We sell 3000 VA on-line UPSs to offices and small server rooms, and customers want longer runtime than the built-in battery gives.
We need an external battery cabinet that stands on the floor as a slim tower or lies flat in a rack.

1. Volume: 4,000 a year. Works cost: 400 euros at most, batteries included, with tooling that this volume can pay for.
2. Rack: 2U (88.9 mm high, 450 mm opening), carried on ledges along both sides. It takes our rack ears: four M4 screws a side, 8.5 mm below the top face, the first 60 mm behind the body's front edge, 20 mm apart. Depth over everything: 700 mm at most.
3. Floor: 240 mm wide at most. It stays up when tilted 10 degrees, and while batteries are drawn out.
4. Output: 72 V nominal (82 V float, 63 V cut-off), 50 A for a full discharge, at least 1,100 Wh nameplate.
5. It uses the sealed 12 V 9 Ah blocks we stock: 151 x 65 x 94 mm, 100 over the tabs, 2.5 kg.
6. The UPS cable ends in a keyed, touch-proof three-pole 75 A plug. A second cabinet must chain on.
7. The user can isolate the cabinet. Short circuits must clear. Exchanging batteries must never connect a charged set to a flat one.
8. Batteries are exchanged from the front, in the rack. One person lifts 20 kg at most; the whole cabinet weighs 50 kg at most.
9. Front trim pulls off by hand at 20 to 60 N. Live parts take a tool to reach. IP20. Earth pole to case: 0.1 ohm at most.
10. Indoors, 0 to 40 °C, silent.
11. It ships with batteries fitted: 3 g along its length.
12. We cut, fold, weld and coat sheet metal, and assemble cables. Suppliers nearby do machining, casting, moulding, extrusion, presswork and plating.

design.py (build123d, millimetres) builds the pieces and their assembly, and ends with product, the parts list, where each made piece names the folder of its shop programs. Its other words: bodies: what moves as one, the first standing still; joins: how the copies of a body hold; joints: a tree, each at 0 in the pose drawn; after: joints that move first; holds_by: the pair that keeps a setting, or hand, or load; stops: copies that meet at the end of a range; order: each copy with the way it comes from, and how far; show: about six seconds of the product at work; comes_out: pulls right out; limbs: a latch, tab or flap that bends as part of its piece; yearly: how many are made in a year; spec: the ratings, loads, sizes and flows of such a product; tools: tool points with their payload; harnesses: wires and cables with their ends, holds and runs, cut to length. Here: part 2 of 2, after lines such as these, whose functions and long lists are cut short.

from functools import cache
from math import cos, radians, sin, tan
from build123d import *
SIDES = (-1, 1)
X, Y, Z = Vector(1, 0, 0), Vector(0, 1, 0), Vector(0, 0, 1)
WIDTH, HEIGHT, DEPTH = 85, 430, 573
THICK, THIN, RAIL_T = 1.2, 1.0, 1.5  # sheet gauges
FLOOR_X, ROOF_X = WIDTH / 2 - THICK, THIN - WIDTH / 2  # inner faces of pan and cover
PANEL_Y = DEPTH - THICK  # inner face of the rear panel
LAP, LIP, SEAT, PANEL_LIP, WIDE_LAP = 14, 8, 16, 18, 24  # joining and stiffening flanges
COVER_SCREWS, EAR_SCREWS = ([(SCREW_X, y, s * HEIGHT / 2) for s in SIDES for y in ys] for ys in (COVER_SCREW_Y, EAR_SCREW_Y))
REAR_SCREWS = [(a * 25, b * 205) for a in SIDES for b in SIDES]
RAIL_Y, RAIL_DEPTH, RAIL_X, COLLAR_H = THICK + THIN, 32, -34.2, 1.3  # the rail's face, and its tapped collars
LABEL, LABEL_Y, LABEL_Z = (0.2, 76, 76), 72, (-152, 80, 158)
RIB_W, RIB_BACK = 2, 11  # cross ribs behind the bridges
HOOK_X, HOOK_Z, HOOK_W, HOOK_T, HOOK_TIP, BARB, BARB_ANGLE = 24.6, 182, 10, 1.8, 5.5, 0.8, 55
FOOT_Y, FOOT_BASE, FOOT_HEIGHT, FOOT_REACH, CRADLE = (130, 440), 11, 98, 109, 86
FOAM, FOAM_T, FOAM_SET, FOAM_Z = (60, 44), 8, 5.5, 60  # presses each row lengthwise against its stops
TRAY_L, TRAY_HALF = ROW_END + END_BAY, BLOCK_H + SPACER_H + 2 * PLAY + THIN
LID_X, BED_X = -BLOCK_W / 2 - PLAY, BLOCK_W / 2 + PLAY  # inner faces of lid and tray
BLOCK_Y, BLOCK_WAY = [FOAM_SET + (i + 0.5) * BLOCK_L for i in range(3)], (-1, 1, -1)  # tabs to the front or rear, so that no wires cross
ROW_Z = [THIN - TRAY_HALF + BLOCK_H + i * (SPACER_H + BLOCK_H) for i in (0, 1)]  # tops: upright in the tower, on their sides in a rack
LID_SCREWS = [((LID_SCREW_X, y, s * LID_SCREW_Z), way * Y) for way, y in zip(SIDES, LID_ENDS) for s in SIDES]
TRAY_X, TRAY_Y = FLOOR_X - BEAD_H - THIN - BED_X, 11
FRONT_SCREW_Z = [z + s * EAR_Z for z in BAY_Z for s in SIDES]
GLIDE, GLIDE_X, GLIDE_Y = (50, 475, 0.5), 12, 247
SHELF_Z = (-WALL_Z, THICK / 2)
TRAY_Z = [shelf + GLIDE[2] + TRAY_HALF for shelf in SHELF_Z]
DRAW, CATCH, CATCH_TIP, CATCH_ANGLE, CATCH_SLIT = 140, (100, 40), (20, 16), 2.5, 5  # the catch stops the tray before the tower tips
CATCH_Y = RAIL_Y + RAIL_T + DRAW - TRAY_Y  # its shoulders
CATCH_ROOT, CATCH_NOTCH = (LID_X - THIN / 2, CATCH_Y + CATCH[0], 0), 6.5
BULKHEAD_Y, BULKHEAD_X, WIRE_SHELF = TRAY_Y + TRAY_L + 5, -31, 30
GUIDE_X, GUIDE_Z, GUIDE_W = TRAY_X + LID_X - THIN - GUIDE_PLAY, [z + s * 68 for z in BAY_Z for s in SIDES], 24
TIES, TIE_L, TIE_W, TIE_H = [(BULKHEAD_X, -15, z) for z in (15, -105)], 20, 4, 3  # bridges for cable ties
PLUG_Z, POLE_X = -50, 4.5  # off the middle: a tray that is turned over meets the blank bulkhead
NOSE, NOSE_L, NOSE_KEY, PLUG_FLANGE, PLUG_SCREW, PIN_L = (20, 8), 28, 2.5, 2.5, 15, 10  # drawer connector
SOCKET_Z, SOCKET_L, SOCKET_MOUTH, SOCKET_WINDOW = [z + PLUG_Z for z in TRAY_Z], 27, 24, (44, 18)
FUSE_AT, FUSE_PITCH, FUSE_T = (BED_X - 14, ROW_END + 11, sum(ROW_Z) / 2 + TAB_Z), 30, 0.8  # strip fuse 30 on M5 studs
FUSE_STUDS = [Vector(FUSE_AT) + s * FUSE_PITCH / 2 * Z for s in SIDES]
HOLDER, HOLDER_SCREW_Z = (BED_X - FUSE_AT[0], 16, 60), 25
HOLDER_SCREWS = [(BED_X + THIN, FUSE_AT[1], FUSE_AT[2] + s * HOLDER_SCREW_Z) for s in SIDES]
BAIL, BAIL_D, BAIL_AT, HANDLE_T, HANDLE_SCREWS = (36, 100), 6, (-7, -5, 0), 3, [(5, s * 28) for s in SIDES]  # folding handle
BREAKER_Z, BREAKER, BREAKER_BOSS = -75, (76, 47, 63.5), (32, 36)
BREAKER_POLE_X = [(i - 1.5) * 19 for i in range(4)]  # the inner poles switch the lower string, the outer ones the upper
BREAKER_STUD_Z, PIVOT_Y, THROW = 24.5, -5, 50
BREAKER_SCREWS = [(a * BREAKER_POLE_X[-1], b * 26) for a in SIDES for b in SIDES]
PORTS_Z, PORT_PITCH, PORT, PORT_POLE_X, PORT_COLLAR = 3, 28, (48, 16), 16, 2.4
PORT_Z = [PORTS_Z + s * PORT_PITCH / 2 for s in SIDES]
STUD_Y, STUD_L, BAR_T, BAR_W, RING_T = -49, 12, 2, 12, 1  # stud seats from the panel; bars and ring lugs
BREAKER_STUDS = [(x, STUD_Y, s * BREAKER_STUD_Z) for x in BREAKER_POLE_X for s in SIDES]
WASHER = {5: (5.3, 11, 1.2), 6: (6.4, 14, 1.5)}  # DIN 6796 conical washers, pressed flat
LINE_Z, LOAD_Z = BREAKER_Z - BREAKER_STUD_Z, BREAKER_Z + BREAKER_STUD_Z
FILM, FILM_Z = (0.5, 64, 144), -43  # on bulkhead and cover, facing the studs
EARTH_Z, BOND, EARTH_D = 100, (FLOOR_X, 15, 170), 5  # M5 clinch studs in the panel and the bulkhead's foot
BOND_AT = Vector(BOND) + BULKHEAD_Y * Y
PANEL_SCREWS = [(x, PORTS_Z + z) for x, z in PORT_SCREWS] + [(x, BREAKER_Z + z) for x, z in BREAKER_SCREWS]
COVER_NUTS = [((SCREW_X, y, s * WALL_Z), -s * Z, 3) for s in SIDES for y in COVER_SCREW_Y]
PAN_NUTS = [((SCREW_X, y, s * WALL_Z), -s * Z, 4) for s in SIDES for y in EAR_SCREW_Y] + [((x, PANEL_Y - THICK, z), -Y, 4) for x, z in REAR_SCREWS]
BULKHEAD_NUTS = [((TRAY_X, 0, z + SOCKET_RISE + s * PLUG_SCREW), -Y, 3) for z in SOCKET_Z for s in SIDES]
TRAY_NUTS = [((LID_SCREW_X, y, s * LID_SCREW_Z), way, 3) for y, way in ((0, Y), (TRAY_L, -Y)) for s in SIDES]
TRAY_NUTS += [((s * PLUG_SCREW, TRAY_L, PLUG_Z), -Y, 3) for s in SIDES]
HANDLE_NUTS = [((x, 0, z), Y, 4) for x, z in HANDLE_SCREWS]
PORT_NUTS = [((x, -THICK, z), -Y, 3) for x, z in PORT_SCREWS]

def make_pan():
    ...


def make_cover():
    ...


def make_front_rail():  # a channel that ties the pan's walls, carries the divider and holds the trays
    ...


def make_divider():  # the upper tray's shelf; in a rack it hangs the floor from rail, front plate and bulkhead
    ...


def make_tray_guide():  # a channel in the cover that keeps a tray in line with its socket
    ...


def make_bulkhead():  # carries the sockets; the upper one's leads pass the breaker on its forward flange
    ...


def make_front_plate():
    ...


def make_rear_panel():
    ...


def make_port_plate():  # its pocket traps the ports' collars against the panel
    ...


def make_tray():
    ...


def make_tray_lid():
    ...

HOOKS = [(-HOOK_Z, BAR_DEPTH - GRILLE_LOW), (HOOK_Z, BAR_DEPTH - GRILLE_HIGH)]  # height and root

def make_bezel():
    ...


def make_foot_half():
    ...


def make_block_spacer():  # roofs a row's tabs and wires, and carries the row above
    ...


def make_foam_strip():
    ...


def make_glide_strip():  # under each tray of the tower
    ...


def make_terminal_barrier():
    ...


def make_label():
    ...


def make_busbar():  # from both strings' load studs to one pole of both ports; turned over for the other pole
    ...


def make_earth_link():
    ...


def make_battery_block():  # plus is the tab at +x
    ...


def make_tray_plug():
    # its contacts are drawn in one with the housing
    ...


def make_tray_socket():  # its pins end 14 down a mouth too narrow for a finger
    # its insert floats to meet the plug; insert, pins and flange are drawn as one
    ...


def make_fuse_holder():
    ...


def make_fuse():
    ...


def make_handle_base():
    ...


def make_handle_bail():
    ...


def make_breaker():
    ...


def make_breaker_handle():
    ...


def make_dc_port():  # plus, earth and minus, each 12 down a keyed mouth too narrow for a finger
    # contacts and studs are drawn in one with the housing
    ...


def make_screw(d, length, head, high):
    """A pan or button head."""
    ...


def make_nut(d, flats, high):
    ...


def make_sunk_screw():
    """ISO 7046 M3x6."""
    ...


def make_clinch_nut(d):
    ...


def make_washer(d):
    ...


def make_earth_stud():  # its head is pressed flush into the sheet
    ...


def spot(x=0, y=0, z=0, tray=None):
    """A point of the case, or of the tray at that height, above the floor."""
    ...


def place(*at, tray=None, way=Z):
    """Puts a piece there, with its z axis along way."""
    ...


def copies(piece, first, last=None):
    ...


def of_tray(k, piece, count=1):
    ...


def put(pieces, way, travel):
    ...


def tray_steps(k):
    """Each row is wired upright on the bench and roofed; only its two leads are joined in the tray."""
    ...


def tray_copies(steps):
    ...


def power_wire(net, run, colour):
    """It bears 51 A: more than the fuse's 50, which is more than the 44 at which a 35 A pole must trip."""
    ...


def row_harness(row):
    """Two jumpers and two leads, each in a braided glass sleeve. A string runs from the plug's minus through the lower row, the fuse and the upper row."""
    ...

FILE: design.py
def main_harness():
    """Each tray socket to its own two poles of the breaker, and the ports' earth to panel and chassis."""
    studs, back, (low, high) = PANEL_Y + STUD_Y, BULKHEAD_Y + THICK + SOCKET_L, SOCKET_Z
    ends = {"port_pe": {"on": "DC port-2", "by": "ring M5", "at": spot(0, studs - BAR_T, PORT_Z[1]), "out": [0, 0, 1], "row": [0, -1, 0]},
            "panel_pe": {"on": "Earth stud-1", "by": "ring M5", "at": spot(0, PANEL_Y, EARTH_Z), "out": [0, 0, -1], "row": [0, -1, 0]},
            "bond_pe": {"on": "Earth stud-1", "by": "ring M5", "at": spot(0, PANEL_Y - RING_T, EARTH_Z), "out": [0, 0, 1], "row": [0, -1, 0]},
            "case_pe": {"on": "Earth stud-2", "by": "ring M5", "at": spot(*(BOND_AT - THICK * X)), "out": [0, 1, 0], "row": [-1, 0, 0], "after": "@rear"}}
    runs = [["port_pe", 95, spot(2, studs + 22, PORT_Z[1] + 25), spot(2, PANEL_Y - 7, high + 5), "panel_pe"], ["bond_pe", 95, "case_pe"]]
    wires, holds = [["PE", f"{run[0]}.1", f"{run[-1]}.1", "6 mm2 green-yellow"] for run in runs], {}
    for s, pole, net, colour, short, long in ((-1, "p", "BAT+", "red", 107, 120), (1, "n", "BAT-", "black", 124, 145)):
        ties = [f"tie{n}{pole}" for n in (1, 2)]
        for tie, (x, y, z) in zip(ties, TIES):
            holds[tie] = {"tie": "Bulkhead-1", "at": spot(x - TIE_H - 2.8, BULKHEAD_Y + y - 2.8 * s, z), "along": [0, 0, -1], "after": "@rear"}
        turn = [55] if s < 0 else [125, spot(-35, studs - 20, LINE_Z - 36), spot(-15, studs - 9, LINE_Z - 34), spot(18, studs - 9, LINE_Z - 30)]
        leads = ([short, spot(TRAY_X + s * 7, back + 20, low + 15), spot(s * 9.5, back, low + 31)],
                 [long, spot(-16, back + 22 + 4 * s, high), spot(-35, back, high + 4 * s), ties[0], 121, ties[1], *turn])
        for k, lead in enumerate(leads):
            a, b = f"socket{k + 1}{pole}", f"line{k + 1}{pole}"
            ends[a] = {"on": f"Tray socket-{k + 1}", "by": "ferrule", "at": spot(TRAY_X + s * POLE_X, back, SOCKET_Z[k]), "out": [0, 1, 0], "amps": 60, "after": "@rear"}
            ends[b] = {"on": "Breaker-1", "by": "ring M6", "at": spot(s * BREAKER_POLE_X[2 + k], studs, LINE_Z), "out": [0, 0, -1], "row": [0, -1, 0]}
            runs.append([a, *lead, b])
            wires.append(power_wire(f"{net}{k + 1}", runs[-1], colour))
    return {"name": "Main", "after": "Earth link-1", "ends": ends, "holds": holds, "runs": runs, "wires": wires}


if __name__ == "__main__":
    foot, tray, lid, block, spacer = make_foot_half(), make_tray(), make_tray_lid(), make_battery_block(), make_block_spacer()
    foam, barrier, label, busbar, port = make_foam_strip(), make_terminal_barrier(), make_label(), make_busbar(), make_dc_port()
    plug, socket, holder, fuse = make_tray_plug(), make_tray_socket(), make_fuse_holder(), make_fuse()
    glide, base, bail = make_glide_strip(), make_handle_base(), make_handle_bail()
    m4, m4_long, m3 = make_screw(4, 6, 8, 3.1), make_screw(4, 10, 8, 3.1), make_screw(3, 6, 5.6, 2.4)
    m3_short, m3_button, m3_sunk = make_screw(3, 4, 5.7, 1.65), make_screw(3, 6, 5.7, 1.65), make_sunk_screw()
    nut5, nut6, washer5, washer6 = make_nut(5, 8, 4.7), make_nut(6, 10, 5.2), make_washer(5), make_washer(6)
    guide, stud, clinch3, clinch4 = make_tray_guide(), make_earth_stud(), make_clinch_nut(3), make_clinch_nut(4)
    studs = PANEL_Y + STUD_Y
    seats5 = [(x, studs - BAR_T - RING_T * (x == 0 and z == PORT_Z[1]), z) for x in (-PORT_POLE_X, PORT_POLE_X, 0) for z in PORT_Z]
    seats5 = [place(*at, way=-Y) for at in seats5 + [(0, PANEL_Y - 2 * RING_T, EARTH_Z)]] + [place(*(BOND_AT - (THICK + RING_T) * X), way=-X)]
    seats6 = [place(x, studs - t, z, way=-Y) for t, z in ((BAR_T, LOAD_Z), (RING_T, LINE_Z)) for x in BREAKER_POLE_X]
    fuse_seats = [place(*(at - (FUSE_T + RING_T) * X), tray=t, way=-X) for t in TRAY_Z for at in FUSE_STUDS]
    assembly = Compound(children=[
        place() * make_pan(),  # Pan-1
        place() * make_cover(),  # Cover-1
        place() * make_bezel(),  # Bezel-1
        *[Location((0, y, 0), (0, 0, turn)) * foot for y in FOOT_Y for turn in (0, 180)],  # Foot half
        *[place(-WIDTH / 2, LABEL_Y, z) * label for z in LABEL_Z],  # Label
        place() * make_front_rail(),  # Front rail-1
        place() * make_divider(),  # Divider-1
        *[place(ROOF_X, 0, z) * guide for z in GUIDE_Z],  # Tray guide
        *[place(GLIDE_X, GLIDE_Y, z) * glide for z in SHELF_Z],  # Glide strip
        place(0, BULKHEAD_Y) * make_bulkhead(),  # Bulkhead-1
        place(TRAY_X, BULKHEAD_Y + THICK, FILM_Z, way=Y) * barrier,  # Terminal barrier-1
        place(ROOF_X, studs - STUD_L / 2, FILM_Z, way=X) * barrier,  # Terminal barrier-2
        place() * make_front_plate(),  # Front plate-1
        place(0, PANEL_Y) * make_rear_panel(),  # Rear panel-1
        place(0, PANEL_Y, PORTS_Z) * make_port_plate(),  # Port plate-1
        *[place(0, PANEL_Y, z) * port for z in PORT_Z],  # DC port
        place(0, PANEL_Y, BREAKER_Z) * make_breaker(),  # Breaker-1
        place(0, PANEL_Y + PIVOT_Y, BREAKER_Z) * Rot(THROW / 2, 0, 0) * make_breaker_handle(),  # Breaker handle-1
        *[place(0, studs - BAR_T / 2) * Rot(0, 0, turn) * busbar for turn in (0, 180)],  # Busbar
        place(0, studs - BAR_T / 2, PORTS_Z) * make_earth_link(),  # Earth link-1
        place(0, DEPTH, EARTH_Z, way=-Y) * stud,  # Earth stud-1
        place(*BOND_AT, way=-X) * stud,  # Earth stud-2
        *[place(TRAY_X, BULKHEAD_Y + THICK, z) * socket for z in SOCKET_Z],  # Tray socket
        *[place(tray=t) * tray for t in TRAY_Z],  # Tray
        *[place(tray=t) * lid for t in TRAY_Z],  # Tray lid
        *[place(0, y, z, tray=t) * Rot(Z=90 - 90 * way) * block for t in TRAY_Z for z in ROW_Z for y, way in zip(BLOCK_Y, BLOCK_WAY)],  # Battery block
        *[place(0, FOAM_SET, z, tray=t) * spacer for t in TRAY_Z for z in ROW_Z],  # Block spacer
        *[place(0, 0, s * FOAM_Z, tray=t) * foam for t in TRAY_Z for s in SIDES],  # Foam strip
        *[place(0, TRAY_L + THIN, PLUG_Z, tray=t) * plug for t in TRAY_Z],  # Tray plug
        *[place(*FUSE_AT, tray=t) * holder for t in TRAY_Z],  # Fuse holder
        *[place(*FUSE_AT, tray=t) * fuse for t in TRAY_Z],  # Fuse
        *[place(tray=t) * base for t in TRAY_Z],  # Handle base
        *[place(*BAIL_AT, tray=t) * bail for t in TRAY_Z],  # Handle bail
        *[place(*at, way=at[2] * Z) * m3_sunk for at in COVER_SCREWS],  # Cover screw
        *[place(x, DEPTH, z, way=Y) * m4 for x, z in REAR_SCREWS],  # Case screw
        *[place(RAIL_X, 0, z, way=-Y) * m4_long for z in FRONT_SCREW_Z],  # Front screw
        *[place(x, DEPTH, z, way=Y) * m3 for x, z in PANEL_SCREWS],  # Panel screw
        *[place(*at, tray=t, way=way) * m3_short for t in TRAY_Z for at, way in LID_SCREWS],  # Lid screw
        *[place(*at, tray=t, way=X) * m3_sunk for t in TRAY_Z for at in HOLDER_SCREWS],  # Holder screw
        *[place(x, -THIN - HANDLE_T, z, tray=t, way=-Y) * m4 for t in TRAY_Z for x, z in HANDLE_SCREWS],  # Handle screw
        *[place(s * PLUG_SCREW, TRAY_L + THIN + PLUG_FLANGE, PLUG_Z, tray=t, way=Y) * m3_button for t in TRAY_Z for s in SIDES],  # Plug screw
        *[place(x, BULKHEAD_Y + THICK + PLUG_FLANGE, z, way=Y) * m3_button for (x, _, z), _, _ in BULKHEAD_NUTS],  # Plug screw
        *[seat * washer5 for seat in seats5],  # Spring washer M5
        *[seat * Pos(Z=WASHER[5][2]) * nut5 for seat in seats5],  # Nut M5
        *[seat * washer6 for seat in seats6],  # Spring washer M6
        *[seat * Pos(Z=WASHER[6][2]) * nut6 for seat in seats6],  # Nut M6
        *[seat * washer5 for seat in fuse_seats],  # Fuse washer
        *[seat * Pos(Z=WASHER[5][2]) * nut5 for seat in fuse_seats],  # Fuse nut
        *[place(*at, way=way) * clinch4 for at, way, _ in PAN_NUTS],  # Pan nut
        *[place(*at, way=way) * clinch3 for at, way, _ in COVER_NUTS],  # Cover nut
        *[place(x, BULKHEAD_Y, z, way=way) * clinch3 for (x, _, z), way, _ in BULKHEAD_NUTS],  # Bulkhead nut
        *[place(x, PANEL_Y + y, PORTS_Z + z, way=way) * clinch3 for (x, y, z), way, _ in PORT_NUTS],  # Port nut
        *[place(*at, tray=t, way=way) * clinch3 for t in TRAY_Z for at, way, _ in TRAY_NUTS],  # Tray nut
        *[place(*at, tray=t, way=way) * clinch4 for t in TRAY_Z for at, way, _ in HANDLE_NUTS],  # Handle nut
    ])


def made(name, material, finish):
    return {name: {"folder": name.lower().replace(" ", "_"), "material": material, "finish": finish}}


def thread(male, d, pitch, start, run):
    return {"male": male, "d": d, "pitch": pitch, "from": list(start), "to": list(Vector(start) + run)}


STEEL = "galvanised steel DX51D"  # painted only where it shows: bare, screwed laps earth the cover, front plate and trays
PAINT, PLASTIC, ZINC = (STEEL, "#4b4b4e paint"), ("ABS V0", "#3c3c3f plastic"), (STEEL, "zinc steel")
BREAKER_UNIT = {"bought": "four-pole common-trip hydraulic-magnetic circuit breaker 35 A a pole 125 V DC 5 kA", "material": "PBT-GF30 V0", "finish": "black plastic"}
HANDLE_UNIT = {"bought": "folding handle 100, sprung flat, stops at 90 degrees, 400 N", "material": "mild steel S235", "finish": "blackened steel"}
SUNK_SCREW = {"bought": "countersunk cross-recess screw M3x6 to ISO 7046", "material": "cold-heading steel C10C", "finish": "blackened steel", "grams": 0.4,
              "threads": [thread(True, 3, 0.5, (0, 0, -6), 4.6 * Z)]}
TRAYS = ("lower tray", "upper tray")
BAILS, CATCHES = ("lower bail", "upper bail"), ("lower catch", "upper catch")
UNSCREWED = {f"front screw {n}": 5400 for n in range(1, 5)}
OPENED = {"bezel": 60, **UNSCREWED, "front plate": 560}
HOOKS_BENT = {f"hook {n}": 3.5 for n in range(1, 5)}
CLINCHED = {"Pan-1": copies("Pan nut", 1, 12) + copies("Cover nut", 1, 8), "Bulkhead-1": copies("Bulkhead nut", 1, 4) + ["Earth stud-2"], "Rear panel-1": ["Earth stud-1"],
            "Port plate-1": copies("Port nut", 1, 4), **{f"Tray-{k + 1}": of_tray(k, "Tray nut", 6) + of_tray(k, "Handle nut", 2) for k in (0, 1)}}

product = {
    "name": "Rack/tower UPS external battery cabinet, 72 V 18 Ah",
    "yearly": 4000,
    "pieces": {
        **made("Pan", *PAINT), **made("Cover", *PAINT), **made("Front plate", STEEL, "black paint"),  # inner faces and laps are masked
        **made("Front rail", *ZINC), **made("Divider", *ZINC), **made("Bulkhead", *ZINC), **made("Tray guide", *ZINC),
        **made("Rear panel", *ZINC), **made("Port plate", *ZINC), **made("Tray", *ZINC), **made("Tray lid", *ZINC),
        **made("Bezel", *PLASTIC), **made("Foot half", *PLASTIC), **made("Block spacer", *PLASTIC),
        **made("Busbar", "copper ETP", "tin"), **made("Earth link", "copper ETP", "tin"),
        **made("Foam strip", "foam", "black foam"), **made("Terminal barrier", "PC V0", "white plastic"), **made("Label", "PET", "white plastic"),
        "Glide strip": {"bought": "self-adhesive UHMW-PE glide tape 50 x 0.5, from the roll", "material": "UHMW-PE", "finish": "white plastic", "grams": 11},
        "Battery block": {"bought": "sealed lead-acid battery 12 V 9 Ah, 151 x 65 x 94, 6.3 tabs", "material": "ABS", "finish": "black plastic", "grams": 2500},
        "Breaker": {**BREAKER_UNIT, "grams": 440, "threads": [*[thread(True, 6, 1, at, -STUD_L * Y) for at in BREAKER_STUDS],
                                                              *[thread(False, 3, 0.5, (x, 0, z), -7 * Y) for x, z in BREAKER_SCREWS]]},
        "Breaker handle": {**BREAKER_UNIT, "grams": 8},
        "DC port": {"bought": "three-pole keyed touch-proof DC power socket 75 A 600 V, M5 busbar contacts", "material": "PC V0", "finish": "black plastic", "grams": 90,
                    "threads": [thread(True, 5, 0.8, (x, STUD_Y, 0), -STUD_L * Y) for x in (-PORT_POLE_X, 0, PORT_POLE_X)]},
        "Tray plug": {"bought": "two-pole keyed drawer connector 60 A 250 V, touch-proof plug", "material": "PBT-GF30 V0", "finish": "red plastic", "grams": 14},
        "Tray socket": {"bought": "two-pole keyed drawer connector 60 A 250 V, touch-proof socket, floats 2", "material": "PBT-GF30 V0", "finish": "red plastic", "grams": 18},
        "Fuse holder": {"bought": "strip fuse holder 100 A 125 V DC, M5 studs at 30, M3 inserts", "material": "PBT-GF30 V0", "finish": "black plastic", "grams": 28, "threads": [
            t for s in SIDES for t in (thread(True, 5, 0.8, (0, 0, s * FUSE_PITCH / 2), -STUD_L * X), thread(False, 3, 0.5, (HOLDER[0], 0, s * HOLDER_SCREW_Z), -7 * X))]},
        "Fuse": {"bought": "bolted strip fuse 50 A 125 V DC, holes at 30, breaks 5 kA", "material": "ceramic steatite", "finish": "white plastic", "grams": 6},
        "Handle base": {**HANDLE_UNIT, "grams": 35}, "Handle bail": {**HANDLE_UNIT, "grams": 55},
        "Earth stud": {"bought": "STUD M5x12"}, "Cover screw": SUNK_SCREW, "Holder screw": SUNK_SCREW,
        **{name: {"bought": "CLINCH M4"} for name in ("Pan nut", "Handle nut")},
        **{name: {"bought": "CLINCH M3"} for name in ("Cover nut", "Bulkhead nut", "Port nut", "Tray nut")},
        **{name: {"bought": "ISO7045 M4x6", "finish": "blackened steel"} for name in ("Case screw", "Handle screw")},
        "Front screw": {"bought": "ISO7045 M4x10", "finish": "blackened steel"},
        "Panel screw": {"bought": "ISO7045 M3x6"}, "Lid screw": {"bought": "ISO7380 M3x4"}, "Plug screw": {"bought": "ISO7380 M3x6"},
        "Nut M5": {"bought": "ISO4032 M5"}, "Fuse nut": {"bought": "ISO4032 M5"}, "Nut M6": {"bought": "ISO4032 M6"},
        **{name: {"bought": f"conical spring washer DIN 6796 for M{d}", "material": "spring steel", "finish": "zinc steel", "grams": 1}
           for name, d in (("Spring washer M5", 5), ("Fuse washer", 5), ("Spring washer M6", 6))},
    },
    "bodies": {"case": ["Pan-1"], "handle": ["Breaker handle-1"], "bezel": ["Bezel-1"], "front plate": ["Front plate-1"],
               **{name: [f"Front screw-{n}"] for n, name in enumerate(UNSCREWED, 1)},
               **{name: [c for c in tray_copies(tray_steps(k)) if "bail" not in c] for k, name in enumerate(TRAYS)},
               **{name: of_tray(k, "Handle bail") for k, name in enumerate(BAILS)}},
    "joins": [
        *[[piece, "Pan-1", "weld"] for piece in ("Bulkhead-1", "Divider-1")],  # spot welds
        ["Front rail-1", "Pan-1", "weld"],  # a MIG fillet along each end tab
        *[[piece, "Divider-1", "weld"] for piece in ("Bulkhead-1", "Front rail-1")],  # spot welds
        *[[piece, "Cover-1", "weld"] for piece in copies("Tray guide", 1, 4)],  # spot welds
        *[[piece, sheet, "press"] for sheet, pieces in CLINCHED.items() for piece in pieces],  # the sheet flows into their undercuts
        *[["Cover-1", piece, "rests"] for piece in copies("Foot half", 1, 4)], *[[*copies("Foot half", n, n + 1), "snap"] for n in (1, 3)],
        *[[piece, "Cover-1", "glue"] for piece in copies("Label", 1, 3) + ["Terminal barrier-2"]],  # labels, strips and barriers have self-adhesive backs
        ["Terminal barrier-1", "Bulkhead-1", "glue"], ["Glide strip-1", "Pan-1", "glue"], ["Glide strip-2", "Divider-1", "glue"],
        *[[piece, f"Tray-{k + 1}", "glue"] for k in (0, 1) for piece in of_tray(k, "Foam strip", 2)],
        *[[piece, f"Block spacer-{row + 1}", "glue"] for row in range(4) for piece in of_tray(row, "Battery block", 3)],  # a band of filament tape round each
        *[[piece, f"Block spacer-{row}", "rests"] for row in (1, 3) for piece in of_tray(row, "Battery block", 3)],
    ],
    "limbs": [*[{"name": name, "of": "Bezel-1", "box": [[s * HOOK_X - 3, -RIB_BACK, z - HOOK_W], [s * HOOK_X + 3, HOOK_TIP + 1, z + HOOK_W]],
                 "at": [s * (HOOK_X - HOOK_T / 2), -RIB_BACK, z], "axis": [0, 0, s], "range": [0, bent]}
                for (name, bent), (s, z) in zip(HOOKS_BENT.items(), [(s, z) for z, _ in HOOKS for s in SIDES])],
              *[{"name": name, "of": f"Tray lid-{n}", "box": [[LID_X - LAP, CATCH_Y - CATCH_TIP[0] - 1, -CATCH[1] / 2 - 1], [LID_X + 1, CATCH_ROOT[1], CATCH[1] / 2 + 1]],
                 "at": list(CATCH_ROOT), "axis": [0, 0, 1], "range": [0, CATCH_ANGLE]} for n, name in enumerate(CATCHES, 1)]],
    "joints": [
        {"name": "breaker", "type": "hinge", "on": "case", "moves": "handle", "at": spot(0, PANEL_Y + PIVOT_Y, BREAKER_Z), "axis": [-1, 0, 0],
         "range": [0, THROW], "holds_by": ["Breaker-1", "Breaker handle-1"]},
        {"name": "bezel", "type": "slide", "on": "front plate", "moves": "bezel", "at": spot(), "axis": [0, -1, 0], "range": [0, OPENED["bezel"]],
         "comes_out": True, "after": HOOKS_BENT, "holds_by": ["Bezel-1", "Front plate-1"]},  # the pull itself bends the hooks, by their ramps
        *[{"name": name, "type": "screw", "on": "case", "moves": name, "at": spot(RAIL_X, 0, z), "axis": [0, -1, 0], "pitch": 0.7,
           "range": [0, turn], "comes_out": True, "after": {"bezel": OPENED["bezel"]}} for (name, turn), z in zip(UNSCREWED.items(), FRONT_SCREW_Z)],
        {"name": "front plate", "type": "slide", "on": "case", "moves": "front plate", "at": spot(), "axis": [0, -1, 0], "range": [0, OPENED["front plate"]],
         "comes_out": True, "after": {"bezel": OPENED["bezel"], **UNSCREWED}},  # bezel and plate are free after 10, and are laid aside
        *[{"name": name, "type": "hinge", "on": tray, "moves": name, "at": spot(*BAIL_AT, z), "axis": [0, 0, -1], "range": [0, 90], "after": OPENED,
           "holds_by": of_tray(k, "Handle base") + of_tray(k, "Handle bail")} for k, (name, tray, z) in enumerate(zip(BAILS, TRAYS, TRAY_Z))],
        # the breaker is opened first by rule; no interlock bars the trays
        *[{"name": name, "type": "slide", "on": "case", "moves": name, "at": spot(tray=z), "axis": [0, -1, 0], "range": [0, 540],
           "comes_out": True, "after": {"breaker": THROW, **OPENED, catch: CATCH_ANGLE}} for name, catch, z in zip(TRAYS, CATCHES, TRAY_Z)],
    ],
    "stops": [*[{"joint": "breaker", "at": at, "between": ["Breaker handle-1", "Breaker-1"]} for at in (0, THROW)],
              {"joint": "front plate", "at": 0, "between": ["Front plate-1", "Tray lid-1"]},
              *[{"joint": name, "at": 0, "between": [f"Tray lid-{n}", "Front rail-1"]} for n, name in enumerate(TRAYS, 1)]],
    "harnesses": [*map(row_harness, range(4)), main_harness()],
    "order": [
        {"put": ["Pan-1"]}, *[put(of_tray(k, "Pan nut", 4) + of_tray(k, "Cover nut", 4), -s * Z, 10) for k, s in enumerate(SIDES)], put(copies("Pan nut", 9, 12), -Y, 10),
        {"group": "bulkhead", "steps": [{"put": ["Bulkhead-1"]}, put(copies("Bulkhead nut", 1, 4), -Y, 20), put(["Earth stud-2"], X, 20)]},
        put(["Divider-1"], -X, 100), put(["@bulkhead"], -X, 100), put(["Front rail-1"], -X, 30),
        # pan and cover are coated once they are welded
        put(["Glide strip-1"], Z, 20), put(["Glide strip-2"], Z, 20), put(["Terminal barrier-1"], Y, 90),
        put(copies("Tray socket", 1, 2), Y, 90), put(copies("Plug screw", 5, 8), Y, 90),
        {"group": "rear", "steps": [
            {"put": ["Rear panel-1"]}, put(["Earth stud-1"], Y, 20), put(copies("DC port", 1, 2) + ["Breaker-1", "Breaker handle-1"], -Y, 40),
            {"group": "port plate", "steps": [{"put": ["Port plate-1"]}, put(CLINCHED["Port plate-1"], -Y, 10)]},
            put(["@port plate"], -Y, 80), put(copies("Panel screw", 1, 8), Y, 25), put(copies("Busbar", 1, 2) + ["Earth link-1"], -Y, 20),
            put(copies("Spring washer M5", 1, 7) + copies("Spring washer M6", 1, 8), -Y, 20), put(copies("Nut M5", 1, 7) + copies("Nut M6", 1, 8), -Y, 20)]},
        put(["@rear"], Y, 80), put(copies("Case screw", 1, 4), Y, 25), put(["Spring washer M5-8"], -X, 90), put(["Nut M5-8"], -X, 90),
        {"group": "cover", "steps": [{"put": ["Cover-1"]}, put(copies("Tray guide", 1, 4), X, 100), put(["Terminal barrier-2"], X, 100)]},
        put(["@cover"], -X, 100), put(copies("Cover screw", 1, 4), -Z, 20), put(copies("Cover screw", 5, 8), Z, 20),
        *[step for k, name in enumerate(TRAYS) for step in ({"group": name, "steps": tray_steps(k)}, put([f"@{name}"], -Y, 540))],
        put(["Front plate-1"], -Y, 30), put(copies("Front screw", 1, 4), -Y, 20), put(["Bezel-1"], -Y, 30), put(copies("Label", 1, 3), -X, 10),
        *[step for n in (1, 3) for step in ({"group": f"cradle {n}", "steps": [{"put": [f"Foot half-{n}"]}, put([f"Foot half-{n + 1}"], Z, 110)]},
                                            put([f"@cradle {n}"], -Z, 110))],
    ],
    "show": [{"move": move, "seconds": seconds} for move, seconds in (
        ({"breaker": THROW}, 0.4), (HOOKS_BENT, 0.2), ({"bezel": OPENED["bezel"]}, 0.4), (UNSCREWED, 0.4), ({"front plate": 300}, 0.6), ({"upper bail": 90}, 0.3),
        ({"upper tray": DRAW}, 1), ({"upper tray": 0}, 0.9), ({"upper bail": 0}, 0.3), ({"front plate": 0}, 0.6), (dict.fromkeys(UNSCREWED, 0), 0.4),
        ({"bezel": 0}, 0.4), (dict.fromkeys(HOOKS_BENT, 0), 0.2), ({"breaker": 0}, 0.4))],
    # of the watts lost at 50 A, 130 warm the blocks themselves, by 3 K in a discharge
    "spec": {"size": [2 * FOOT_REACH, None, FOOT_BASE + HEIGHT], "grams": 45400, "volts": 72, "amps": 50, "ka": 1.4, "watts_lost": 165, "cooling": "AN", "ip": 20,
             "mates": [*[[f"Fuse-{n}", "strip fuse 30"] for n in (1, 2)], *[[f"Fuse holder-{n}", "strip holder 30"] for n in (1, 2)],
                       *[["Breaker-1", "stud M6", spot(x, PANEL_Y + STUD_Y, LINE_Z), [0, -1, 0]] for x in BREAKER_POLE_X]],
             "loads": [{"on": "Divider-1", "newtons": 180, "way": [0, 0, -1]}, {"on": "DC port-1", "newtons": 100, "way": [0, -1, 0]},
                       {"on": "Front rail-1", "newtons": 1000, "way": [0, -1, 0]}],  # a tray's weight, a plug's push, both trays at 3 g
             "swap": {"pull": [0, -1, 0], "grip": "Handle bail-2", "release": "front plate", "live": False, "tools": True}},
}
